Subject: Swivel bench vise for our training and repair workshops

Hello,

We fit out fitters' workshops and need a swivel bench vise with a small anvil. It will hold steel for filing, sawing, bending and drilling. We expect to order 4,000 a year and want to pay no more than 90 euros each, ex works.

The jaws should be at least 125 mm wide, open at least 130 mm and take work 60 mm deep. With ordinary greasing, a pull of 200 N at the end of the handle should give 8 kN of grip, and the grip must stay when the hand lets go. Trainees will overdo it: a hard pull must not crack the vise. The gripping faces wear, so a fitter must be able to change them with the vise on the bench.

The vise must turn full circle and lock at any angle, by hand and from above. Once locked, it must not creep while the handle is worked. The anvil needs a bare flat of at least 60 x 60 mm for light hammering, with blows of about 5 kN.

Our benches are already drilled for M10 bolts on a 190 mm circle: one hole at each side and one behind, with none in front. The circle's centre lies 72 mm behind the bench's front edge. Facing that edge, the vise must hold a bar 25 mm wide upright, so that it hangs down past the bench.

One person carries and mounts it, so please stay under 18 kg. Closed, and leaving the handles aside, it may be 420 mm long and 190 mm high. The shops are dry but full of filings, and nobody will do more than oil and grease it.

Regards,
Workshop equipment purchasing

---

**What the hand and the work ask for**

I rate the vise at 10 kN of grip, since a hard pull of 250 N will pass the 8 kN that the brief wants from 200 N. The work is gripped at the middle of the jaw plates, 88 mm above the screw, so the moving jaw tries to tip with 10 kN x 88 mm = 880 N m. That moment sizes the guide.

The other cases are a 5 kN blow on the anvil and the twist on the swivel. With the jaws fully open the handle stands 314 mm ahead of the swivel axis, so 200 N there gives 63 N m.

**Where the fixed jaw stands**

Upright work must miss the bench, so the fixed jaw's face lies 73.5 mm ahead of the swivel axis, 1.5 mm proud of the bench's edge. The round base overhangs the edge by 13 mm, but beyond 43 mm from the middle it is out of the way. That leaves 32 mm at each end of the 150 mm jaws for hanging work.

| Choice | Taken | Weighed against it | Why that loses |
|---|---|---|---|
| Guide of the moving jaw | Inverted U, 54 x 58 mm, in a tunnel | Two 25 mm steel bars | 880 N m / (2 x 1,534 mm³) = 287 MPa, and the screw lies open to filings |
| Fixed jaw | At the bench's edge | Over the swivel axis | Upright work strikes the bench |
| Swivel lock | Ring clamped under a ledge | Toothed ring | Locks only in steps |
| | | Bolt on the swivel axis | Its head would lie under the screw, out of reach |
| Large castings | Ductile iron for the body and moving jaw, grey for the base | Grey iron throughout | Cheaper, but a hard pull could crack the jaw ends |
| Hold of the nut | Peg in the floor, plus one bolt | Bolt friction alone | 12 kN / 0.15 = 80 kN of clamping, far beyond one M10 |

**Keeping the slide from tipping**

The slide's section modulus at the top is about 20,000 mm³, so 880 N m puts 44 MPa of tension there, and about 80 MPa of compression in the open lower edges. Ductile iron, with a yield of 320 MPa, carries that.

At the full opening of 150 mm, 124 mm of the slide is still guided. It bears down on the tunnel's front lip and up on the roof at the rear. With the reactions about 7 mm in from each end, each is 880 N m / 110 mm = 8 kN. The lip reaches 23 mm ahead of the tunnel's roof; without it only 101 mm would be guided and the reactions would rise to about 10 kN. The tunnel's walls sweep forward to the lip's tip as two cheeks and carry it. The tunnel is 0.3 mm larger than the slide each way.

**Screw, nut and grip**

The screw is Tr20 x 4. Its lead angle is atan(4 / (π x 18)) = 4.0 degrees, below the friction angle of 5.7 degrees at a friction of 0.10, so the grip stays.

Slide friction adds to the screw's pull: 10 kN + 2 x 8 kN x 0.12 = 12 kN. At the thread relief, 15.3 mm thick, that is 12,000 / 184 = 65 MPa. The 32 mm collar turns on a hardened washer at 12,000 / 458 = 26 MPa. This washer is the wear part and is bought.

The nut stands in the slide's channel. A 17.8 mm peg takes the pull into the tunnel's floor at 12,000 / 249 = 48 MPa in shear; an M10 bolt from below holds the tail down. At full opening about 28 mm of thread is still engaged.

A spring behind the slide's front wall makes the jaw follow when the screw backs out. Pressed from 42 to 25 mm, at 6.6 N/mm, it pushes with about 110 N and carries no grip.

**Letting the handle give first**

The handle is a 12 mm mild-steel rod. At a yield of 300 MPa it starts to bend at 51 N m beside the screw's head, which is a pull of about 340 N at its end, or 14 to 17 kN of grip. It folds only at 1.7 times that, near 580 N and 24 to 29 kN. The castings must outlast that, so the moving neck rises from the slide in a 22 mm radius. I estimate 75 MPa there at 10 kN with the work centred, and 125 MPa with it at one end.

**Turning and locking**

A 135.7 mm spigot under the body turns in the base's 136 mm bore. Two M10 lock screws go through the body's foot into the clamp ring and pinch the base's ledge between ring and foot. A pull of 150 N at 71 mm gives 10.7 N m, or about 5.4 kN per screw. With a friction of 0.15 on both faces, the two hold 10.8 kN x 0.15 x (70.5 + 74) mm = 230 N m. Easing each screw a quarter turn drops the ring 0.375 mm.

**Making 4,000 a year to the price**

Sand castings put the iron where it is needed and leave only the fitting faces to machine.

| Piece | Material | Process | What it asks of the shape |
|---|---|---|---|
| Body, moving jaw | Ductile iron | Cast on the side round a core, machined, powder coated | Draft from the middle plane, a core open at its end, room for the cutters |
| Base, clamp ring | Grey iron; the ring ductile | Sand cast, turned, drilled, powder coated | Flat parting, stock on the faces |
| Nut | Ductile iron | Sand cast, milled, bored, threaded | Through thread |
| Jaw plates (2) | C45 steel | Milled, serrated, hardened to 50 HRC, ground | Holes made before hardening |
| Lead screw | C45 steel | Headed, turned, threaded, cross-drilled, tapped at its end, zinc plated | Thread relief, tapped centre hole |
| End stop | C45 steel | Turned from bar, drilled, zinc plated | Plain disc |
| Handle | C10C steel | Ends upset, the second after fitting; zinc plated | Ductile steel, small ends |
| Lock screws (2) | C10C steel | Headed, thread rolled, cross-drilled, zinc plated | Plain round head |
| Lock handles (2) | 42CrMo4, bought as tempered wire | Ends upset, zinc plated | Small ends |
| Spring | Spring steel | Coiled, blackened | Closed ends |

Bought to standard are four M6 x 16 countersunk plate screws, the M10 x 35 nut bolt, the M8 x 20 stop bolt, three sizes of washer and a 3.2 x 25 split pin.

**Putting it together**

1. Lay the base over the clamp ring.
2. Screw a plate to the body, slide the nut into the tunnel, drop its peg into the floor and start its bolt from below.
3. Set the body on the base and run in the lock screws with their handles.
4. Screw the other plate to the moving jaw. Put the thrust washer on the lead screw, which already carries its handle, and pass the screw through the front wall; add spring, washer and split pin, and spread the pin's legs.
5. Push the slide in, wind the screw into the nut, and tighten the nut bolt through the open base. Then bolt the end stop to the screw's free end, with thread locker, through the open back of the slide.

**Check against the brief**

- Jaw width 150 mm, opening 150 mm, depth 70 mm: met.
- 8 kN from 200 N: not shown yet, as the sum passes by under 1% on an assumed friction. Fully open, a 175 mm handle would give 7.3 kN at a friction of 0.12, which is ordinary greasing. The handle is therefore 190 mm long, which puts the hand 161 mm off the screw instead of 146 mm: 7.3 kN x 161 / 146 = 8.05 kN. At a friction of 0.10 the grip is 9.5 kN. The longer rod starts to bend at about 340 N instead of 380 N. There is no margin for a drier thread, so the grip must still be measured, and the handle lengthened if it falls short.
- Grip stays: met when greased, by the lead angle.
- Hard pull cracks nothing: still missed for small work held only in the outer 20 mm of the jaws. They are thin, at an estimated 180 MPa at 10 kN, and in grey iron could crack before the handle bends. So the body and moving jaw are cast in ductile iron EN-GJS-500-7, at some cost to the price aim. At 17 kN the jaw ends see 180 x 1.7 = 306 MPa, too close to its yield of 320 MPa for an estimate; at 29 kN they see 180 x 2.9 = 522 MPa, above its strength of 500 MPa. The ends must therefore be thickened behind the plates before release. Until such jaws have been loaded to 29 kN, such work, upright bars included, must not be tightened fully. Elsewhere: the moving neck comes to 125 x 2.9 = 363 MPa, past yield but below the strength; to be tested.
- Gripping faces changed on the bench: met, two screws each.
- Full circle, any angle, by hand from above: met. Each lock handle swings half a turn and is then slid across to pass the body.
- No creep: met by calculation, 230 N m against 63 N m; friction to be tested.
- Anvil: met, 73 x 80 mm. The iron over the tunnel is 24.7 mm thick, and a 5 kN blow bends it at about 11 MPa.
- Bench holes: met, three of 11 mm on a 190 mm circle, none in front. Upright bar: met for room, 32 mm free for 25 mm; full tightening waits for the thicker jaw ends.
- Mass 15.8 kg, length 367 mm, height 168 mm: met.
- Filings: the slide roofs the screw, but nothing is sealed. To be tested.
- 90 euros: not costed. The plain friction lock and few machined faces serve it; the ductile iron adds cost. Quotes are needed before release.

Three more points need care. With the jaws turned in over the bench, the handle can't go right round, since the screw is only 69 mm above it; it must be slid across after each half turn. Without a stop, the slide would come out some 30 mm past the rated opening and could land on a trainee's feet. So a 24 mm disc is bolted to the screw's free end and meets the nut at 152 mm; it must come off before the slide can be drawn out for cleaning. At a friction of 0.10, a hard pull of 250 N against it loads its M8 bolt with 40 N m / 2.7 mm = 15 kN, and a pull that starts to bend the handle with 20 kN; class 8.8 carries 21 kN. The pull that folds the handle makes it 34 kN and would break the bolt, so an M10 of class 10.9, good for 48 kN, must replace it. Such a pull also tries to unscrew the bolt, so it needs fresh thread locker after each cleaning, and whether it stays tight must be tested. That is more upkeep than the brief's oil and grease, so the disc must also be keyed to the screw, for instance with a pin. The nut bolt is 35 mm long, with 12 mm of it in the nut, because the tip of a 40 mm one would lie 2 mm under the screw and catch the disc. The clamp ring is highly stressed beside its threads, an estimated 115 MPa, so the lock handles must not be hammered. In grey iron a trainee's hard pull could crack it as well, so it is cast in the same ductile iron.

design.py (build123d, millimetres) builds the pieces and their assembly, and ends with product, the parts list, where each made piece names the folder of its shop programs. Its other words: bodies: what moves as one, the first standing still; joins: how the copies of a body hold; joints: a tree, each at 0 in the pose drawn; after: joints that move first; holds_by: the pair that keeps a setting, or hand, or load; stops: copies that meet at the end of a range; couples: gears, screws, belts and cables; springs: their two ends; order: each copy with the way it comes from, and how far; show: about six seconds of the product at work; stands: false if it is held, hung or bolted down; mounted: what a wall, door or bench holds; set: formed after fitting; edge: stands at a table's edge; yearly: how many are made in a year; spec: the ratings, loads, sizes and flows of such a product.

FILE: design.py
"""Swivel bench vise with anvil, 150 mm jaws. The swivel axis is z; the slide runs along x and opens toward -x."""
from functools import cache
from math import acos, cos, degrees, radians, sin, tan

from build123d import *


DRAFT, STOCK, BLEND = 1.2, 2.5, 3  # on all castings: degrees, what is left for machining, inside radii
SLOPE = tan(radians(DRAFT))
LEAD_IN, SHANK_LEAD_IN = 0.8, 0.3  # on the base's bore and the thrust face, to clear a shoulder's radius

# Base and clamp ring
BASE_D, BASE_FLARE, LUG_R, LUG_TAPER, LUG_BLEND = 162, 4, 15.5, 16, 18
BOLT_CIRCLE, BOLT_HOLE = 190, 11  # bench face: M10 bolts, ISO 273 medium holes
LUG_ANGLES = (90, 180, 270)  # one at each side and one behind, which leaves the front free for the bench's edge
BENCH_EDGE = 72  # ahead of the swivel axis: the fixed jaw stands proud of it, and upright work passes the base at either end of the jaws
BASE_H, LUG_H, BASE_PARTING = 25, 13, 11
BORE_D, RECESS_D, LEDGE_Z = 136, 148, 13.5
RING_D, RING_STEP_D, RING_BORE, RING_Z, RING_H, BOSS_R = 146, 135, 112, 2, 15, 12

# Body
FOOT_D, TRUNK_W = 158, 73
ANVIL_X, ANVIL_L, ANVIL_W = 5, 73, 80
ANVIL_Z, ANVIL_T, FOOT_H, FOOT_RISE = 123, 14, 11, 3
SPIGOT_D, SPIGOT_H = BORE_D - 0.3, 6
SEAT_Z, SEAT_D = BASE_H + FOOT_H, 16  # spot faces under the lock screws
TRUNK_X, TRUNK_BACK, TRUNK_TOP = -62, 70, 117
HEEL_X, HEEL_Z = 48, 60  # where the trunk starts to lean out under the anvil
LIP_X, LIP_Z = -85, 27  # carries the slide ahead of the tunnel
CHEEK_Z, CHEEK_R = 54, 25  # the tunnel's walls sweep forward to the lip's tip, and bear its load

# Slide
SLIDE_W, SLIDE_END, NOSE_X, NOSE_W = 54, 189, -150, 52
FLOOR_Z, SLIDE_H, SLIDE_PLAY = 40, 58, 0.3
SLIDE_TOP, AXIS_Z = FLOOR_Z + SLIDE_H, FLOOR_Z + SLIDE_H / 2
NOSE_TOP = SLIDE_TOP - 0.5
CHANNEL_R, FRONT_WALL, SHANK_HOLE = 19, 16, 20.5

# Jaws
JAW_X, JAW_W, PLATE_T, PLATE_CORNER = -73.5, 150, 9, 0.5
FIXED_BAR, MOVING_BAR = 21, 19  # back of the bar behind each plate, from the gripping face
THROAT, OPENING, PLATE_H, BAR_FRONT, BAR_H = 70, 150, 22, 1.5, 31
JAW_TOP = SLIDE_TOP + THROAT
PLATE_Z = JAW_TOP - PLATE_H / 2
TOOTH_PITCH, TOOTH_DEPTH = 4, 0.6  # 90 degree grooves, crossed at 45 degrees
PLATE_SCREW_Y, PLATE_HOLE, SINK_D, HEAD_SINK = 38, 6.6, 15, 0.8  # for ISO 10642 M6
PLATE_TAP, PLATE_SCREW_L, PLATE_TAP_DEPTH, PLATE_DRILL_DEPTH = 6, 16, 11.5, 15
HAUNCH_R, HAUNCH_AT, HAUNCH_H = 22, 16, 30  # the sweep from the slide up into the moving neck, where it is bent most
MILLED_X, RUN_OUT = JAW_X + 8, 9.5  # where the slide's milled sides run out into the haunch, and their radius
RELIEVED_X = LIP_X - 1  # their lower half is milled on to here, to pass between the cheeks
# Level sections of the necks: z, inner and outer face (from the gripping face), half width at each, crown
FIXED_NECK = [(110, 21, 77, 28.5, 28.5, 1.5), (121, 17, 70, 32.5, 32, 2), (132, 11.5, 62, 42, 39.5, 3.5),
              (144, 5.5, 51, 53, 49, 4.5), (154, 4.5, 39, 60, 56.5, 4), (161, 4.5, 28.5, 64, 63, 3),
              (166.5, 4.5, 19.5, 68, 68, 2.5)]
MOVING_NECK = [(114, 22, 64.5, 37, 37, 6), (128, 17, 59, 40, 38, 5.5), (140, 9.5, 51, 47, 43, 5.5),
               (152, 4.5, 40.5, 56.5, 53, 6.5), (161, 4.5, 28, 63, 62, 4.5), (166.5, 4.5, 18, 67, 67, 2.5)]

# Lead screw, handle and nut
HEAD_D, HEAD_L, HANDLE_AT = 25, 25, 11
COLLAR_D, COLLAR_T, CENTRE_D = 32, 3, 10  # the head's collar turns on the thrust washer
THRUST_D, THRUST_BORE, THRUST_T = 37, 21, 3  # hardened washer ISO 7089
SHOULDER_X = NOSE_X - THRUST_T
CENTRE_DEPTH = CENTRE_D / 2 / tan(radians(30))
HANDLE_D, HANDLE_L, KNOB_D, KNOB_L = 12, 190, 15, 10
HANDLE_HOLE = HANDLE_D + 0.5
SCREW_D, PITCH, ROOT_D, NUT_BORE, NUT_ROOT_D = 20, 4, 15.5, 16, 20.5  # Tr20 x 4 to ISO 2904, right hand
GROOVE_TIP, FLANK = 1.4, 15  # pitch diameters 17.74 and 18.26: 7e in 7H to ISO 2903
SCREW_L, THREAD_FROM, RELIEF_W, RELIEF_D = 287, 95, 8, 15.3  # from the head's shoulder
NUT_X, NUT_L, NUT_D, NUT_MOUTH = -52, 34, 32, 22
NUT_FOOT_L, NUT_FOOT_W, NUT_FOOT_H = 66, 26, 15  # low enough for the end stop to pass over it
PEG_AT, PEG_HOLE, PEG_L = NUT_L / 2, 18, 8  # a peg under the nut takes the screw's pull into the tunnel's floor
PEG_D = PEG_HOLE - 0.2
NUT_BOLT, NUT_BOLT_PITCH, NUT_BOLT_L, NUT_BOLT_HOLE = 10, 1.5, 35, 11  # M10 on the swivel axis, holds the nut's tail down
BOLT_WASHER_D, BOLT_WASHER_BORE, BOLT_WASHER_T = 20, 10.5, 2  # ISO 7089
STOP_D, STOP_BORE, STOP_T = 24, 8.4, 6  # a disc on the screw's free end, too wide for the nut: it keeps the slide in
STOP_BOLT, STOP_BOLT_L, STOP_TAP_DEPTH = 8, 20, 18  # M8
SPRING_D, SPRING_WIRE, SPRING_L, SPRING_FREE, SPRING_COILS = 27, 2.5, 25, 42, 4
WASHER_D, WASHER_BORE, WASHER_T = 34, 21, 3  # ISO 7092
PIN_HOLE, PIN_D, PIN_EYE, PIN_L, PIN_PRONG = 3.2, 2.9, 5.8, 25, 2  # split pin ISO 1234; straight, it still turns in the channel
PIN_SPREAD = 30
SPRING_AT = THRUST_T + FRONT_WALL
PIN_AT = SPRING_AT + SPRING_L + WASHER_T + PIN_D / 2
PIN_HOLE_AT = PIN_AT - (PIN_HOLE - PIN_D) / 2  # the spring keeps the pin against the far side of its hole

# Swivel locks
LOCK_Y, LOCK_HEAD_D, TOMMY_D = 56.5, 14, 6
TOMMY_HOLE = TOMMY_D + 0.3
LOCK_D, LOCK_PITCH, LOCK_L, LOCK_HOLE, LOCK_HEAD_L = 10, 1.5, 33, 10.5, 28  # M10
TOMMY_Z, TOMMY_L, TOMMY_END_D, TOMMY_END_L, TOMMY_SINK = 20, 80, 8, 2.5, 9

BASE_TURN, HANDLE_TURN, HANDLE_SHIFT, LOCK_TURNS = 46, -6, 3, (194, 188)
TO_EDGE = BASE_TURN - 180

ON_FLOOR = (Align.CENTER, Align.CENTER, Align.MIN)


def slab(outline, width, corner=4, edge=2.5):
    """A cast block: its outline (x, z) lies on the parting plane, and it is drafted to both sides. corner: one radius, or one each."""
    with BuildPart() as block:
        with BuildSketch(Plane.XZ) as side:
            with BuildLine():
                FilletPolyline(*outline, radius=corner, close=True)
            make_face()
        extrude(amount=width / 2, dir=(0, -1, 0), taper=DRAFT)
        fillet(block.faces().sort_by(Axis.Y)[0].edges(), edge)
        mirror(about=Plane.XZ)
    return block.part


def heading(angle):
    return cos(radians(angle)), sin(radians(angle))


def oblong(x0, x1, z0, z1):
    return [(x0, z0), (x1, z0), (x1, z1), (x0, z1)]


def turned(profile, radius=0):
    """A round piece about z from its half section (r, z); radius rounds the corners that lie off the axis."""
    with BuildPart() as piece:
        with BuildSketch(Plane.XZ) as section:
            Polygon(*profile, align=None)
            if radius:
                fillet([v for v in section.vertices() if v.X > 0.01], radius)
        revolve(axis=Axis.Z)
    return piece.part


def jaw_casting(neck, bar, bottom=None):
    """A jaw as cast, behind a gripping face at x = 0: a neck that flares up to the bar, on a column down to bottom."""
    with BuildPart() as jaw:
        for z, inner, outer, w_in, w_out, crown in neck:
            with BuildSketch(Plane.XY.offset(z)) as level:
                with BuildLine():
                    x = inner + w_in * SLOPE
                    Polyline((outer - crown, w_out), (x, w_in), (inner, 0), (x, -w_in), (outer - crown, -w_out))
                    for way in (1, -1):
                        TangentArc((outer, 0), (outer - crown, way * w_out), tangent=(-1.5 * SLOPE, way))
                make_face()
                fillet([v for v in level.vertices() if abs(v.Y) > 1], 4)
        loft()
        if bottom:
            extrude(jaw.faces().sort_by(Axis.Z)[0], amount=neck[0][0] - bottom)
        top, low = JAW_TOP + STOCK + 1, JAW_TOP - BAR_H
        add(slab([(BAR_FRONT, low), (bar - 4, low), (bar, low + BAR_H / 2), (bar, top), (BAR_FRONT, top)], JAW_W, 3, 1))
        fillet(jaw.edges(Select.NEW), 2)
    return jaw.part


def plate_seat():
    """What is machined off a jaw: its top, the step for the plate, and two tapped holes."""
    with BuildPart() as cut:
        with BuildSketch(Plane.XZ):
            Polygon((0, JAW_TOP - PLATE_H), (PLATE_T, JAW_TOP - PLATE_H), (PLATE_T, JAW_TOP), (30, JAW_TOP),
                    (30, JAW_TOP + 10), (0, JAW_TOP + 10), align=None)
        extrude(amount=JAW_W, both=True)
        with BuildSketch(Plane.YZ.offset(PLATE_T)), Locations((-PLATE_SCREW_Y, PLATE_Z), (PLATE_SCREW_Y, PLATE_Z)):
            Circle(PLATE_TAP / 2)
        extrude(amount=PLATE_DRILL_DEPTH)
    return cut.part


FIXED_FACE, MOVING_FACE = Location((JAW_X, 0, 0)), Location((JAW_X, 0, 0), (0, 0, 180))


def foot_casting():
    """A disc that thins from the parting to both sides."""
    low, high, fall = BASE_H - SPIGOT_H - STOCK - 1, SEAT_Z + FOOT_RISE, FOOT_D * SLOPE
    with BuildPart() as foot:
        with BuildSketch(Plane.YZ):
            Polygon((0, low), (FOOT_D, low + fall), (FOOT_D, high - fall), (0, high), align=None)
        extrude(amount=FOOT_D, both=True)
        Cylinder(FOOT_D / 2, AXIS_Z, align=ON_FLOOR, mode=Mode.INTERSECT)
        fillet(foot.edges().filter_by(GeomType.ELLIPSE).sort_by(Axis.Z)[-1], 2)
        mirror(about=Plane.XZ)
    return foot.part


@cache
def body_casting():
    trunk = slab([(LIP_X, LIP_Z), (HEEL_X, LIP_Z), (HEEL_X, HEEL_Z), (TRUNK_BACK, TRUNK_TOP - 5), (TRUNK_BACK - 5, TRUNK_TOP),
                  (TRUNK_X, TRUNK_TOP), (TRUNK_X, CHEEK_Z), (LIP_X, FLOOR_Z + STOCK + 1)], TRUNK_W, [4, 4, 4, 4, 4, 4, CHEEK_R, 4])
    anvil = slab(oblong(ANVIL_X, ANVIL_X + ANVIL_L, ANVIL_Z - ANVIL_T, ANVIL_Z + STOCK + 0.5), ANVIL_W, 2.5, 1.5)
    with BuildPart() as body:
        add(trunk)
        for feature in (anvil, FIXED_FACE * jaw_casting(FIXED_NECK, FIXED_BAR), foot_casting()):
            add(feature)
            fillet(body.edges(Select.NEW), BLEND)
    return body.part


def make_body():
    with BuildPart() as body:
        add(body_casting())
        add(FIXED_FACE * plate_seat(), mode=Mode.SUBTRACT)
        with Locations((ANVIL_X + ANVIL_L / 2, 0, ANVIL_Z)):
            Box(ANVIL_L + 2, ANVIL_W + 2, 10, align=ON_FLOOR, mode=Mode.SUBTRACT)
        with BuildSketch(Plane.YZ), Locations((0, AXIS_Z + SLIDE_PLAY / 2)):  # tunnel
            Rectangle(SLIDE_W + SLIDE_PLAY, SLIDE_H + SLIDE_PLAY)
        extrude(amount=FOOT_D, both=True, mode=Mode.SUBTRACT)
        add(turned([(0, 0), (FOOT_D, 0), (FOOT_D, BASE_H), (SPIGOT_D / 2, BASE_H), (SPIGOT_D / 2, BASE_H - SPIGOT_H),
                    (0, BASE_H - SPIGOT_H)]), mode=Mode.SUBTRACT)
        with Locations((0, LOCK_Y, SEAT_Z + FOOT_RISE), (0, -LOCK_Y, SEAT_Z + FOOT_RISE)):
            CounterBoreHole(LOCK_HOLE / 2, SEAT_D / 2, FOOT_RISE)
        Cylinder(NUT_BOLT_HOLE / 2, AXIS_Z, align=ON_FLOOR, mode=Mode.SUBTRACT)
        with Locations((NUT_X + PEG_AT, 0)):
            Cylinder(PEG_HOLE / 2, AXIS_Z, align=ON_FLOOR, mode=Mode.SUBTRACT)
    return body.part


@cache
def moving_jaw_casting():
    low, top, middle, knee = FLOOR_Z - STOCK, SLIDE_TOP + STOCK, JAW_X - 45, JAW_X - HAUNCH_AT
    slide = [(middle, low), (SLIDE_END, low), (SLIDE_END, top), (JAW_X + 12, top), (JAW_X + 3, NOSE_TOP), (knee, NOSE_TOP),
             (knee - HAUNCH_H / 2, NOSE_TOP + HAUNCH_H), (middle, NOSE_TOP + HAUNCH_H)]
    with BuildPart() as jaw:  # the neck; the slide, with its stock and a rounded end that leads into the tunnel; the nose
        add(MOVING_FACE * jaw_casting(MOVING_NECK, MOVING_BAR, low + 1))
        for feature in (slab(slide, SLIDE_W + 2 * STOCK, [4, 6, 6, 4, HAUNCH_R, HAUNCH_R, 4, 4]),
                        slab(oblong(NOSE_X - STOCK, middle + 5, low + 0.2, NOSE_TOP), NOSE_W, 5.5, 4)):
            add(feature)
            fillet(jaw.edges(Select.NEW), BLEND)
    return jaw.part


def channel():
    """The cored room in the slide, open below and behind."""
    with BuildPart() as room:
        with BuildSketch(Plane.YZ.offset(NOSE_X + FRONT_WALL)):
            with BuildLine():
                mouth = CHANNEL_R + SLIDE_H * SLOPE
                Polyline((-CHANNEL_R, AXIS_Z), (-mouth, AXIS_Z - SLIDE_H), (mouth, AXIS_Z - SLIDE_H), (CHANNEL_R, AXIS_Z))
                ThreePointArc((CHANNEL_R, AXIS_Z), (0, AXIS_Z + CHANNEL_R), (-CHANNEL_R, AXIS_Z))
            make_face()
        extrude(amount=SLIDE_END - NOSE_X + 20, dir=(1, 0, 0))
        fillet(room.faces().sort_by(Axis.X)[0].edges().sort_by(Axis.Z)[1:], 3)
    return room.part


def make_moving_jaw():
    with BuildPart() as jaw:
        add(moving_jaw_casting())
        add(channel(), mode=Mode.SUBTRACT)
        add(MOVING_FACE * plate_seat(), mode=Mode.SUBTRACT)
        for end, top in ((MILLED_X, SLIDE_TOP + 2 * STOCK), (RELIEVED_X, AXIS_Z)):  # the slide is milled all round
            with BuildSketch(), Locations(*[((end + SLIDE_END) / 2, way * (SLIDE_W / 2 + RUN_OUT)) for way in (1, -1)]):
                SlotCenterToCenter(SLIDE_END - end, 2 * RUN_OUT)
            extrude(amount=top, mode=Mode.SUBTRACT)
        with Locations((JAW_X, 0, SLIDE_TOP)):
            Box(SLIDE_END - JAW_X + 1, 2 * SLIDE_W, 2 * STOCK, align=(Align.MIN, Align.CENTER, Align.MIN), mode=Mode.SUBTRACT)
        split(bisect_by=Plane.XY.offset(FLOOR_Z))
        split(bisect_by=Plane.YZ.offset(NOSE_X))  # thrust face
        with Locations(Location((NOSE_X, 0, AXIS_Z), (0, -90, 0))):
            CounterSinkHole(SHANK_HOLE / 2, SHANK_HOLE / 2 + SHANK_LEAD_IN, FRONT_WALL + 1, 90)
    return jaw.part


def tooth_lines():
    """Where the grooves cross the plate's long centre line."""
    count = int((JAW_W + PLATE_H) / 2 / TOOTH_PITCH)
    return [k * TOOTH_PITCH for k in range(-count, count + 1)]


def make_jaw_plate():
    """The gripping face is z = 0, the length runs along x."""
    with BuildPart() as plate:
        with Locations((0, 0, -PLATE_T)):
            Box(JAW_W, PLATE_H, PLATE_T, align=ON_FLOOR)
        chamfer(plate.edges().filter_by(Axis.Z), PLATE_CORNER)
        with Locations((-PLATE_SCREW_Y, 0), (PLATE_SCREW_Y, 0)):
            CounterSinkHole(PLATE_HOLE / 2, SINK_D / 2, counter_sink_angle=90)
        for way in (1, -1):
            with BuildSketch(*[Plane((x, 0, 0), x_dir=(-way, 1, 0), z_dir=(1, way, 0)) for x in tooth_lines()]):
                Polygon((0, -TOOTH_DEPTH), (2 * TOOTH_DEPTH, TOOTH_DEPTH), (-2 * TOOTH_DEPTH, TOOTH_DEPTH), align=None)
            extrude(amount=PLATE_H, both=True, mode=Mode.SUBTRACT)
    return plate.part


def thread_groove(root, crest, start, turns):
    """The turns of a trapezoidal groove about z, from its root radius to just past the crest; it starts on +x."""
    wide = GROOVE_TIP / 2 + abs(crest - root) * tan(radians(FLANK))
    with BuildPart() as turn:
        with BuildLine():
            Helix(PITCH, PITCH, root)
        with BuildSketch(Plane.XZ):
            Polygon((root, -GROOVE_TIP / 2), (crest, -wide), (crest, wide), (root, GROOVE_TIP / 2), align=None)
        sweep(is_frenet=True)
    return [Pos(0, 0, start + k * PITCH) * turn.part for k in range(turns)]


SCREW_THREAD_AT = THREAD_FROM - PITCH
NUT_THREAD_AT = (SCREW_THREAD_AT + PITCH * (0.5 - HANDLE_TURN / 360) + SHOULDER_X - NUT_X) % PITCH - 2 * PITCH


def make_lead_screw():
    """The head's shoulder is z = 0, the handle lies along x."""
    r, root, head, collar = SCREW_D / 2, RELIEF_D / 2, HEAD_D / 2, COLLAR_D / 2
    with BuildPart() as screw:
        add(turned([(0, -HEAD_L), (head - 2, -HEAD_L), (head, 2 - HEAD_L), (head, -COLLAR_T), (collar - 0.5, -COLLAR_T),
                    (collar, 0.5 - COLLAR_T), (collar, 0), (r, 0), (r, THREAD_FROM - RELIEF_W), (root, THREAD_FROM - RELIEF_W),
                    (root, THREAD_FROM), (r, THREAD_FROM), (r, SCREW_L - 3), (r - 3, SCREW_L), (0, SCREW_L)]))
        with Locations(Location((0, 0, SCREW_L), (180, 0, 0))):  # centre hole, tapped for the end stop's bolt
            Cone(CENTRE_D / 2, 0, CENTRE_DEPTH, align=ON_FLOOR, mode=Mode.SUBTRACT)
            Cylinder(STOP_BOLT / 2, STOP_TAP_DEPTH, align=ON_FLOOR, mode=Mode.SUBTRACT)
        with Locations((0, 0, -HANDLE_AT)):
            Cylinder(HANDLE_HOLE / 2, 2 * HEAD_D, rotation=(0, 90, 0), mode=Mode.SUBTRACT)
        with Locations((0, 0, PIN_HOLE_AT)):
            Cylinder(PIN_HOLE / 2, 2 * SCREW_D, rotation=(90, 0, 0), mode=Mode.SUBTRACT)
        for turn in thread_groove(ROOT_D / 2, r + 0.2, SCREW_THREAD_AT, (SCREW_L - THREAD_FROM) // PITCH + 2):
            add(turn, mode=Mode.SUBTRACT)
    return screw.part


def make_handle():
    """A rod with two upset ends."""
    r, knob, end = HANDLE_D / 2, KNOB_D / 2, HANDLE_L / 2
    neck = end - KNOB_L - (knob - r)
    half = [(r, neck), (knob, end - KNOB_L), (knob, end), (0, end)]
    return turned([(x, -z) for x, z in half[::-1]] + half, 1.5)


@cache
def nut_casting():
    """The barrel's axis is x, from x = 0; the foot hangs below it, with a lump for the peg."""
    under = FLOOR_Z - AXIS_Z
    low, lump = under - STOCK, PEG_AT + NUT_FOOT_W / 2
    with BuildPart() as nut:
        add(Rot(0, 90, 0) * turned([(0, 0), (NUT_D / 2, 0.5), (NUT_D / 2, NUT_L - 0.5), (0, NUT_L)], 1.5))
        add(slab([(1, low - PEG_L), (lump, low - PEG_L), (lump, low), (NUT_FOOT_L, low), (NUT_FOOT_L, under + NUT_FOOT_H),
                  (NUT_L - 1, under + NUT_FOOT_H), (NUT_L - 1, 0), (1, 0)], NUT_FOOT_W, BLEND, 1.5))
    return nut.part


ALONG_X = Location(Plane((0, 0, 0), x_dir=(0, 1, 0), z_dir=(1, 0, 0)))


def make_nut():
    with BuildPart() as nut:
        add(nut_casting())
        split(bisect_by=Plane.XY.offset(FLOOR_Z - AXIS_Z))
        with Locations((PEG_AT, 0, FLOOR_Z - AXIS_Z - PEG_L)):
            Cylinder(PEG_D / 2, PEG_L, align=ON_FLOOR)
        with Locations((-NUT_X, 0, 0)):
            Hole(NUT_BOLT / 2)
        Cylinder(NUT_BORE / 2, 3 * NUT_L, rotation=(0, 90, 0), mode=Mode.SUBTRACT)
        with Locations(Location((0, 0, 0), (0, 90, 0)), Location((NUT_L, 0, 0), (0, -90, 0))):  # a lead-in at each end
            Cone(NUT_MOUTH / 2, 0, NUT_MOUTH / 2, align=ON_FLOOR, mode=Mode.SUBTRACT)
        for turn in thread_groove(NUT_ROOT_D / 2, NUT_BORE / 2 - 0.2, NUT_THREAD_AT, NUT_L // PITCH + 4):
            add(ALONG_X * turn, mode=Mode.SUBTRACT)
    return nut.part

@cache
def base_casting():
    """A ring with tapered lugs, parted just under their top."""
    wide, top, shelf = BASE_D / 2 + BASE_FLARE, BASE_H + STOCK, BASE_PARTING - 1.6
    apex = BOLT_CIRCLE / 2 + LUG_R / sin(radians(LUG_TAPER))
    root = (apex - BORE_D / 2) * tan(radians(LUG_TAPER))
    with BuildSketch() as lug:
        Polygon((BORE_D / 2, -root), (apex, 0), (BORE_D / 2, root), align=None)
        fillet(lug.vertices().sort_by(Axis.X)[-1], LUG_R)
    with BuildPart() as base:
        with BuildSketch(Plane.XY.offset(BASE_PARTING)) as plan:
            Circle(wide)
            with Locations(*[Rot(0, 0, a) for a in LUG_ANGLES]):
                add(lug.sketch)
            fillet([v for v in plan.vertices() if abs(Vector(v.X, v.Y).length - wide) < 0.01 and v.X < wide - 1], LUG_BLEND)
        parting = Pos(0, 0, BASE_PARTING) * plan.sketch_local.face()
        extrude(parting, amount=BASE_PARTING + STOCK, dir=(0, 0, -1), taper=DRAFT)
        extrude(parting, amount=LUG_H - BASE_PARTING, dir=(0, 0, 1), taper=DRAFT)
        fillet(base.faces().sort_by(Axis.Z)[-1].edges(), 1.5)
        with Locations((0, 0, BASE_PARTING)):
            Cone(BASE_D / 2, BASE_D / 2 - 0.4, top - BASE_PARTING, align=ON_FLOOR)
        fillet(base.edges(Select.NEW), 2)
        add(turned([(0, -10), (RECESS_D / 2 - 1.8, -10), (RECESS_D / 2 - STOCK, shelf), (BORE_D / 2 - STOCK, shelf),
                    (BORE_D / 2 - 1.8, top + 10), (0, top + 10)], 1.6), mode=Mode.SUBTRACT)
    return base.part

def make_base():
    with BuildPart() as base:
        add(base_casting())
        split(bisect_by=Plane.XY)
        split(bisect_by=Plane.XY.offset(BASE_H), keep=Keep.BOTTOM)
        with Locations(Plane.XY.rotated((180, 0, 0))):
            CounterBoreHole(BORE_D / 2, RECESS_D / 2, LEDGE_Z)
        with Locations((0, 0, BASE_H)):
            CounterSinkHole(BORE_D / 2, BORE_D / 2 + LEAD_IN, counter_sink_angle=90)
        with Locations(*[Rot(0, 0, a) * Pos(BOLT_CIRCLE / 2, 0, LUG_H) for a in LUG_ANGLES]):
            Hole(BOLT_HOLE / 2)
    return base.part


@cache
def clamp_ring_casting():
    height = RING_H + 4
    fall = height * SLOPE
    with BuildPart() as ring, Locations((0, 0, RING_Z - 2)):
        Cone(RING_D / 2 + STOCK, RING_D / 2 + STOCK - fall, height, align=ON_FLOOR)
        Cone(RING_BORE / 2, RING_BORE / 2 + fall, height, align=ON_FLOOR, mode=Mode.SUBTRACT)
        with Locations((0, LOCK_Y), (0, -LOCK_Y)):
            Cone(BOSS_R, BOSS_R - fall, height, align=ON_FLOOR)
        fillet([e for e in ring.edges(Select.NEW) if e.bounding_box().size.Z > RING_H], 2 * BLEND)
    return ring.part


def make_clamp_ring():
    with BuildPart() as ring:
        add(clamp_ring_casting())
        add(turned([(0, RING_Z), (RING_D / 2, RING_Z), (RING_D / 2, LEDGE_Z), (RING_STEP_D / 2, LEDGE_Z),
                    (RING_STEP_D / 2, RING_Z + RING_H), (0, RING_Z + RING_H)]), mode=Mode.INTERSECT)
        with Locations((0, LOCK_Y, RING_Z + RING_H), (0, -LOCK_Y, RING_Z + RING_H)):
            Hole(LOCK_D / 2)
    return ring.part


def make_lock_screw():
    """The head's shoulder is z = 0, the handle lies along x."""
    r, head = LOCK_D / 2, LOCK_HEAD_D / 2
    with BuildPart() as screw:
        add(turned([(0, -LOCK_L), (r - 1, -LOCK_L), (r, 1 - LOCK_L), (r, 0), (head, 0), (head, LOCK_HEAD_L - 1),
                    (head - 1, LOCK_HEAD_L), (0, LOCK_HEAD_L)]))
        with Locations(*[Location((way * head, 0, TOMMY_Z), (0, way * 90, 0)) for way in (1, -1)]):
            CounterSinkHole(TOMMY_HOLE / 2, TOMMY_SINK / 2, counter_sink_angle=90)
    return screw.part


def make_lock_handle():
    """Its small upset ends sink into the mouths of the cross hole."""
    r, knob, end = TOMMY_D / 2, TOMMY_END_D / 2, TOMMY_L / 2
    half = [(r, end - TOMMY_END_L), (knob, end - TOMMY_END_L + knob - r), (knob, end), (0, end)]
    return turned([(x, -z) for x, z in half[::-1]] + half, 0.8)


def tube(outside, bore, length):
    with BuildPart() as piece:
        with BuildSketch():
            Circle(outside / 2)
            Circle(bore / 2, mode=Mode.SUBTRACT)
        extrude(amount=length)
    return piece.part


def make_spring():
    return tube(SPRING_D, SPRING_D - 2 * SPRING_WIRE, SPRING_L)


def make_washer():
    return tube(WASHER_D, WASHER_BORE, WASHER_T)


def make_thrust_washer():
    return tube(THRUST_D, THRUST_BORE, THRUST_T)


def make_bolt_washer():
    return tube(BOLT_WASHER_D, BOLT_WASHER_BORE, BOLT_WASHER_T)


def make_end_stop():
    return tube(STOP_D, STOP_BORE, STOP_T)


def make_pin():
    """A split pin as fitted: it runs along y through the shank, and its two half-round legs are spread beyond it."""
    r, eye, shank = PIN_D / 2, (PIN_EYE - PIN_D) / 2, SCREW_D / 2
    swing = degrees(acos(PIN_D / (PIN_D + eye)))
    with BuildPart() as pin:
        with BuildLine() as wire:
            neck = JernArc((0, -shank), (0, -1), PIN_D, swing)
            JernArc(neck @ 1, neck % 1, eye, -90 - swing)
            Line((0, -shank), (0, shank))
            knee = JernArc((0, shank), (0, 1), 2, -PIN_SPREAD)
            PolarLine(knee @ 1, PIN_L + PIN_PRONG - SCREW_D - knee.length, 90 - PIN_SPREAD)  # both as the longer leg
        with BuildSketch(Plane.XZ):
            Circle(r)
            split(bisect_by=Plane.YZ)
        sweep(path=wire.wire())
        mirror(about=Plane.YZ)
    return pin.part


def make_plate_screw():
    """ISO 10642 M6."""
    with BuildPart() as screw:
        add(turned([(0, -PLATE_SCREW_L), (2.4, -PLATE_SCREW_L), (3, 0.6 - PLATE_SCREW_L), (3, -3.72), (6.72, 0), (0, 0)]))
        with BuildSketch():
            RegularPolygon(2, 6, major_radius=False)
        extrude(amount=-2.5, mode=Mode.SUBTRACT)
    return screw.part


def make_nut_bolt():
    """ISO 4017 M10."""
    with BuildPart() as bolt:
        with BuildSketch():
            RegularPolygon(8, 6, major_radius=False)
        extrude(amount=6.4)
        add(turned([(0, -NUT_BOLT_L), (4.4, -NUT_BOLT_L), (5, 0.6 - NUT_BOLT_L), (5, 0), (0, 0)]))
    return bolt.part


def make_stop_bolt():
    """ISO 4017 M8."""
    with BuildPart() as bolt:
        with BuildSketch():
            RegularPolygon(6.5, 6, major_radius=False)
        extrude(amount=5.3)
        add(turned([(0, -STOP_BOLT_L), (3.4, -STOP_BOLT_L), (4, 0.6 - STOP_BOLT_L), (4, 0), (0, 0)]))
    return bolt.part


JAW_TRAVEL = SHOULDER_X + SCREW_L - NUT_X - NUT_L + 0.3  # until the end stop meets the nut, whose end face is drafted
HANDLE_TRAVEL = (HANDLE_L - HEAD_D) / 2 - KNOB_L - 1.4  # each way from the middle
TOMMY_TRAVEL = TOMMY_L / 2 - TOMMY_END_L - LOCK_HEAD_D / 2 + (TOMMY_SINK - TOMMY_D) / 2 - 0.05

if __name__ == "__main__":
    spindle = Pos(SHOULDER_X, 0, AXIS_Z) * ALONG_X * Rot(0, 0, HANDLE_TURN)
    under = Location((0, 0, BASE_H - SPIGOT_H), (180, 0, 0))
    plates = [face * Pos(0, 0, PLATE_Z) * Rot(0, 0, 180) * ALONG_X for face in (FIXED_FACE, MOVING_FACE)]
    locks = [Location((0, y, SEAT_Z), (0, 0, turn)) for y, turn in zip((LOCK_Y, -LOCK_Y), LOCK_TURNS)]
    plate, plate_screw, lock_screw, lock_handle = make_jaw_plate(), make_plate_screw(), make_lock_screw(), make_lock_handle()
    assembly = Compound(children=[
        Rot(0, 0, BASE_TURN) * make_base(),  # Base-1
        Location() * make_clamp_ring(),  # Clamp ring-1
        Location() * make_body(),  # Body-1
        Pos(NUT_X, 0, AXIS_Z) * make_nut(),  # Nut-1
        under * make_bolt_washer(),  # Bolt washer-1
        under * Pos(0, 0, BOLT_WASHER_T) * make_nut_bolt(),  # Nut bolt-1
        Location() * make_moving_jaw(),  # Moving jaw-1
        *[place * plate for place in plates],  # Jaw plate
        *[place * Pos(x, 0, -HEAD_SINK) * plate_screw for place in plates for x in (-PLATE_SCREW_Y, PLATE_SCREW_Y)],  # Plate screw
        spindle * make_lead_screw(),  # Lead screw-1
        spindle * Location((HANDLE_SHIFT, 0, -HANDLE_AT), (0, 90, 0)) * make_handle(),  # Handle-1
        spindle * make_thrust_washer(),  # Thrust washer-1
        spindle * Pos(0, 0, SPRING_AT) * make_spring(),  # Spring-1
        spindle * Pos(0, 0, SPRING_AT + SPRING_L) * make_washer(),  # Washer-1
        spindle * Pos(0, 0, PIN_AT) * make_pin(),  # Cross pin-1
        spindle * Pos(0, 0, SCREW_L) * make_end_stop(),  # End stop-1
        spindle * Pos(0, 0, SCREW_L + STOP_T) * make_stop_bolt(),  # Stop bolt-1
        *[place * lock_screw for place in locks],  # Lock screw
        *[place * Location((TOMMY_TRAVEL, 0, TOMMY_Z), (0, 90, 0)) * lock_handle for place in locks],  # Lock handle
    ])


def thread(d, pitch, start, end, male=False):
    return {"male": male, "d": d, "pitch": pitch, "from": start, "to": end}


PAINT = "#34353a paint"  # hammered powder coat; anvil, slide and the other machined faces are masked and stay bare
GRIP, HAND, FINGERS = 10000, 250, 150  # newtons between the jaws, on the handle and on a lock's; thread, collar and slide are greased
HANDLE_RANGE = [-HANDLE_TRAVEL - HANDLE_SHIFT, HANDLE_TRAVEL - HANDLE_SHIFT]
RING_DROP = LOCK_PITCH / 4  # the clamp ring sinks when both locks are eased a quarter turn
UNLOCKED = {"lock handle 1": 2 * TOMMY_TRAVEL, "lock 1": 90, "lock 2": 90}
AT_EDGE = {"swivel": TO_EDGE}  # the handle turns clear of the bench
product = {
    "name": "Swivel bench vise with anvil, 150 mm",
    "yearly": 4000,
    "pieces": {
        "Base": {"folder": "base", "material": "cast iron", "finish": PAINT},
        "Clamp ring": {"folder": "clamp_ring", "material": "ductile iron", "finish": PAINT,
                       "threads": [thread(LOCK_D, LOCK_PITCH, (0, y, RING_Z), (0, y, RING_Z + RING_H)) for y in (LOCK_Y, -LOCK_Y)]},
        "Body": {"folder": "body", "material": "ductile iron", "finish": PAINT},
        "Moving jaw": {"folder": "moving_jaw", "material": "ductile iron", "finish": PAINT},
        "Nut": {"folder": "nut", "material": "ductile iron", "finish": "cast iron"},
        "Jaw plate": {"folder": "jaw_plate", "material": "steel C45", "finish": "steel"},
        "Lead screw": {"folder": "lead_screw", "material": "steel C45", "finish": "zinc steel"},
        "End stop": {"folder": "end_stop", "material": "steel C45", "finish": "zinc steel"},
        "Handle": {"folder": "handle", "material": "cold-heading steel C10C", "finish": "zinc steel", "set": True},
        "Lock screw": {"folder": "lock_screw", "material": "cold-heading steel C10C", "finish": "zinc steel",
                       "threads": [thread(LOCK_D, LOCK_PITCH, (0, 0, -LOCK_L), (0, 0, -3), male=True)]},
        "Lock handle": {"folder": "lock_handle", "material": "alloy steel 42CrMo4", "finish": "zinc steel", "set": True},
        "Spring": {"folder": "spring", "material": "spring steel", "finish": "blackened steel"},
        "Plate screw": {"bought": f"ISO10642 M{PLATE_TAP}x{PLATE_SCREW_L}"},
        "Nut bolt": {"bought": f"ISO4017 M{NUT_BOLT}x{NUT_BOLT_L}"},
        "Stop bolt": {"bought": f"ISO4017 M{STOP_BOLT}x{STOP_BOLT_L}"},
        "Bolt washer": {"bought": f"ISO7089 M{NUT_BOLT}"},
        "Washer": {"bought": "washer ISO 7092 20", "material": "steel", "finish": "zinc steel", "grams": 13},
        "Thrust washer": {"bought": "hardened washer ISO 7089 20, 300 HV", "material": "hardened steel", "finish": "blackened steel", "grams": 17},
        "Cross pin": {"bought": f"split pin ISO 1234 {PIN_HOLE}x{PIN_L}", "material": "steel", "finish": "zinc steel", "grams": 1.6, "set": True},
    },
    "bodies": {
        "base": ["Base-1"],
        "body": ["Body-1", "Nut-1", "Bolt washer-1", "Nut bolt-1", "Jaw plate-1", "Plate screw-1", "Plate screw-2"],
        "clamp": ["Clamp ring-1"],
        "jaw": ["Moving jaw-1", "Jaw plate-2", "Plate screw-3", "Plate screw-4", "Thrust washer-1", "Spring-1"],
        "screw": ["Lead screw-1", "Cross pin-1", "Washer-1", "End stop-1", "Stop bolt-1"],
        "handle": ["Handle-1"],
        **{f"lock {k}": [f"Lock screw-{k}"] for k in (1, 2)},
        **{f"lock handle {k}": [f"Lock handle-{k}"] for k in (1, 2)},
    },
    "joins": [["Cross pin-1", "Lead screw-1", "stake"]],  # plate screws, nut bolt and stop bolt also get thread locker
    "joints": [
        {"name": "swivel", "type": "hinge", "on": "base", "moves": "body", "at": [0, 0, BASE_H], "axis": [0, 0, 1],
         "after": {**UNLOCKED, "clamp": RING_DROP}, "holds_by": ["Clamp ring-1", "Base-1"]},
        {"name": "clamp", "type": "slide", "on": "body", "moves": "clamp", "at": [0, 0, LEDGE_Z], "axis": [0, 0, -1],
         "range": [0, RING_DROP], "after": UNLOCKED, "holds_by": ["Lock screw-1", "Body-1"]},
        # The end stop meets the nut just past the rated opening; with it taken off, the slide pulls out for cleaning
        {"name": "jaw", "type": "slide", "on": "body", "moves": "jaw", "at": [0, 0, AXIS_Z], "axis": [-1, 0, 0],
         "range": [0, JAW_TRAVEL], "after": AT_EDGE},
        # The spring presses the collar on its washer; under load the self-locking thread holds as well
        {"name": "screw", "type": "hinge", "on": "jaw", "moves": "screw", "at": [NOSE_X, 0, AXIS_Z], "axis": [-1, 0, 0],
         "range": [0, 360 * JAW_TRAVEL / PITCH], "after": AT_EDGE, "holds_by": ["Lead screw-1", "Thrust washer-1"]},
        {"name": "handle", "type": "slide", "on": "screw", "moves": "handle", "at": [SHOULDER_X - HANDLE_AT, 0, AXIS_Z],
         "axis": [0, *heading(HANDLE_TURN)], "range": HANDLE_RANGE, "holds_by": "hand"},
        # A quarter turn frees a lock; its head stays on the foot while the ring sinks. The range is one swing of its handle:
        # slid across at each half turn to pass the trunk, this unscrews it fully in ten turns
        *[{"name": f"lock {k}", "type": "screw", "on": "clamp", "moves": f"lock {k}", "at": [0, y, SEAT_Z], "axis": [0, 0, 1],
           "pitch": LOCK_PITCH, "range": [0, 180], "after": first}
          for k, y, first in ((1, LOCK_Y, {"lock handle 1": 2 * TOMMY_TRAVEL}), (2, -LOCK_Y, {}))],
        *[{"name": f"lock handle {k}", "type": "slide", "on": f"lock {k}", "moves": f"lock handle {k}", "at": [0, y, SEAT_Z + TOMMY_Z],
           "axis": [*heading(turn + 180), 0], "range": [0, 2 * TOMMY_TRAVEL], "holds_by": "hand"}
          for k, y, turn in zip((1, 2), (LOCK_Y, -LOCK_Y), LOCK_TURNS)],
    ],
    "stops": [
        {"joint": "jaw", "at": 0, "between": ["Jaw plate-1", "Jaw plate-2"]},
        {"joint": "jaw", "at": JAW_TRAVEL, "between": ["End stop-1", "Nut-1"]},
        {"joint": "clamp", "at": 0, "between": ["Clamp ring-1", "Base-1"]},
        *[{"joint": "handle", "at": end, "between": ["Handle-1", "Lead screw-1"]} for end in HANDLE_RANGE],
        *[{"joint": f"lock handle {k}", "at": end, "between": [f"Lock handle-{k}", f"Lock screw-{k}"]}
          for k in (1, 2) for end in (0, 2 * TOMMY_TRAVEL)],
    ],
    "couples": [{"follows": "jaw", "drive": "screw", "ratio": PITCH / 360, "between": ["Nut-1", "Lead screw-1"]}],
    "springs": [{"copy": "Spring-1", "from": ["jaw", [NOSE_X + FRONT_WALL, 0, AXIS_Z]],
                 "to": ["screw", [NOSE_X + FRONT_WALL + SPRING_L, 0, AXIS_Z]]}],
    "order": [
        {"put": ["Clamp ring-1"]},
        {"put": ["Base-1"], "from": [0, 0, 1], "travel": 30},
        {"group": "body", "steps": [
            {"put": ["Body-1"]},
            {"put": ["Jaw plate-1"], "from": [-1, 0, 0], "travel": 20},
            {"put": ["Plate screw-1", "Plate screw-2"], "from": [-1, 0, 0], "travel": 30},
            {"put": ["Nut-1"], "path": [[0, 0, PEG_L + 1], [-110, 0, 0]]},
            {"put": ["Bolt washer-1"], "from": [0, 0, -1], "travel": 10},
            {"put": ["Nut bolt-1"], "from": [0, 0, -1], "travel": 45}]},
        {"put": ["@body"], "from": [0, 0, 1], "travel": 30},
        *[step for k, turn in zip((1, 2), LOCK_TURNS) for step in (
            {"group": f"lock {k}", "steps": [
                {"put": [f"Lock screw-{k}"]},
                {"put": [f"Lock handle-{k}"], "from": [*heading(turn), 0], "travel": 25}]},
            {"put": [f"@lock {k}"], "from": [0, 0, 1], "travel": 40})],
        {"group": "spindle", "steps": [
            {"put": ["Lead screw-1"]},
            {"put": ["Handle-1"], "from": [0, *heading(HANDLE_TURN)], "travel": 120},
            {"put": ["Thrust washer-1"], "from": [1, 0, 0], "travel": SCREW_L + 10}]},
        {"group": "jaw", "steps": [
            {"put": ["Moving jaw-1"]},
            {"put": ["Jaw plate-2"], "from": [1, 0, 0], "travel": 20},
            {"put": ["Plate screw-3", "Plate screw-4"], "from": [1, 0, 0], "travel": 30},
            {"put": ["@spindle"], "from": [-1, 0, 0], "travel": SCREW_L + 10},
            {"put": ["Spring-1"], "from": [1, 0, 0], "travel": 330},
            {"put": ["Washer-1"], "from": [1, 0, 0], "travel": 310},
            # The pin goes in by hand from below; the screw is turned half round and its legs are spread. Pliers draw it again.
            {"put": ["Cross pin-1"], "from": [0, *heading(HANDLE_TURN - 90)], "travel": 50}]},
        # The slide is pushed in up to the nut and wound the rest of the way; the nut bolt is then drawn tight through the open base
        {"put": ["@jaw"], "from": [-1, 0, 0], "travel": 290},
        {"put": ["End stop-1"], "from": [1, 0, 0], "travel": 80},
        {"put": ["Stop bolt-1"], "from": [1, 0, 0], "travel": 90},
    ],
    "show": [
        {"move": {"lock handle 1": 2 * TOMMY_TRAVEL}, "seconds": 0.3},
        {"move": {"lock 1": 90, "lock 2": 90}, "seconds": 0.4},
        {"move": {"clamp": RING_DROP}, "seconds": 0.1},
        {"move": AT_EDGE, "seconds": 1.3},
        {"move": {"clamp": 0}, "seconds": 0.1},
        {"move": {"lock 1": 0, "lock 2": 0}, "seconds": 0.4},
        {"move": {"screw": 20 * 360}, "seconds": 2, "steady": True},
        {"move": {"screw": 0}, "seconds": 1.8, "steady": True},
    ],
    "stands": False,
    "mounted": ["Base-1"],
    "edge": [*heading(BASE_TURN), BENCH_EDGE],
    "spec": {
        "size": [SLIDE_END - SHOULDER_X + HEAD_L, None, JAW_TOP],
        "grams": 15800,
        "mates": [["Base-1", f"PCD {BOLT_CIRCLE}"]],
        "work": [{"drive": "screw", "by": "arm", "out": "jaw", "travel": OPENING, "newtons": GRIP}],
        "loads": [{"on": "Jaw plate-1", "newtons": GRIP, "way": [1, 0, 0]}, {"on": "Jaw plate-2", "newtons": GRIP, "way": [-1, 0, 0]},
                  {"joint": "screw", "newtons": HAND}, {"joint": "lock 2", "newtons": FINGERS},
                  {"on": "Body-1", "newtons": 5000, "way": [0, 0, -1], "at": [ANVIL_X + ANVIL_L / 2, 0, ANVIL_Z]}],  # a light blow on the anvil
    },
}
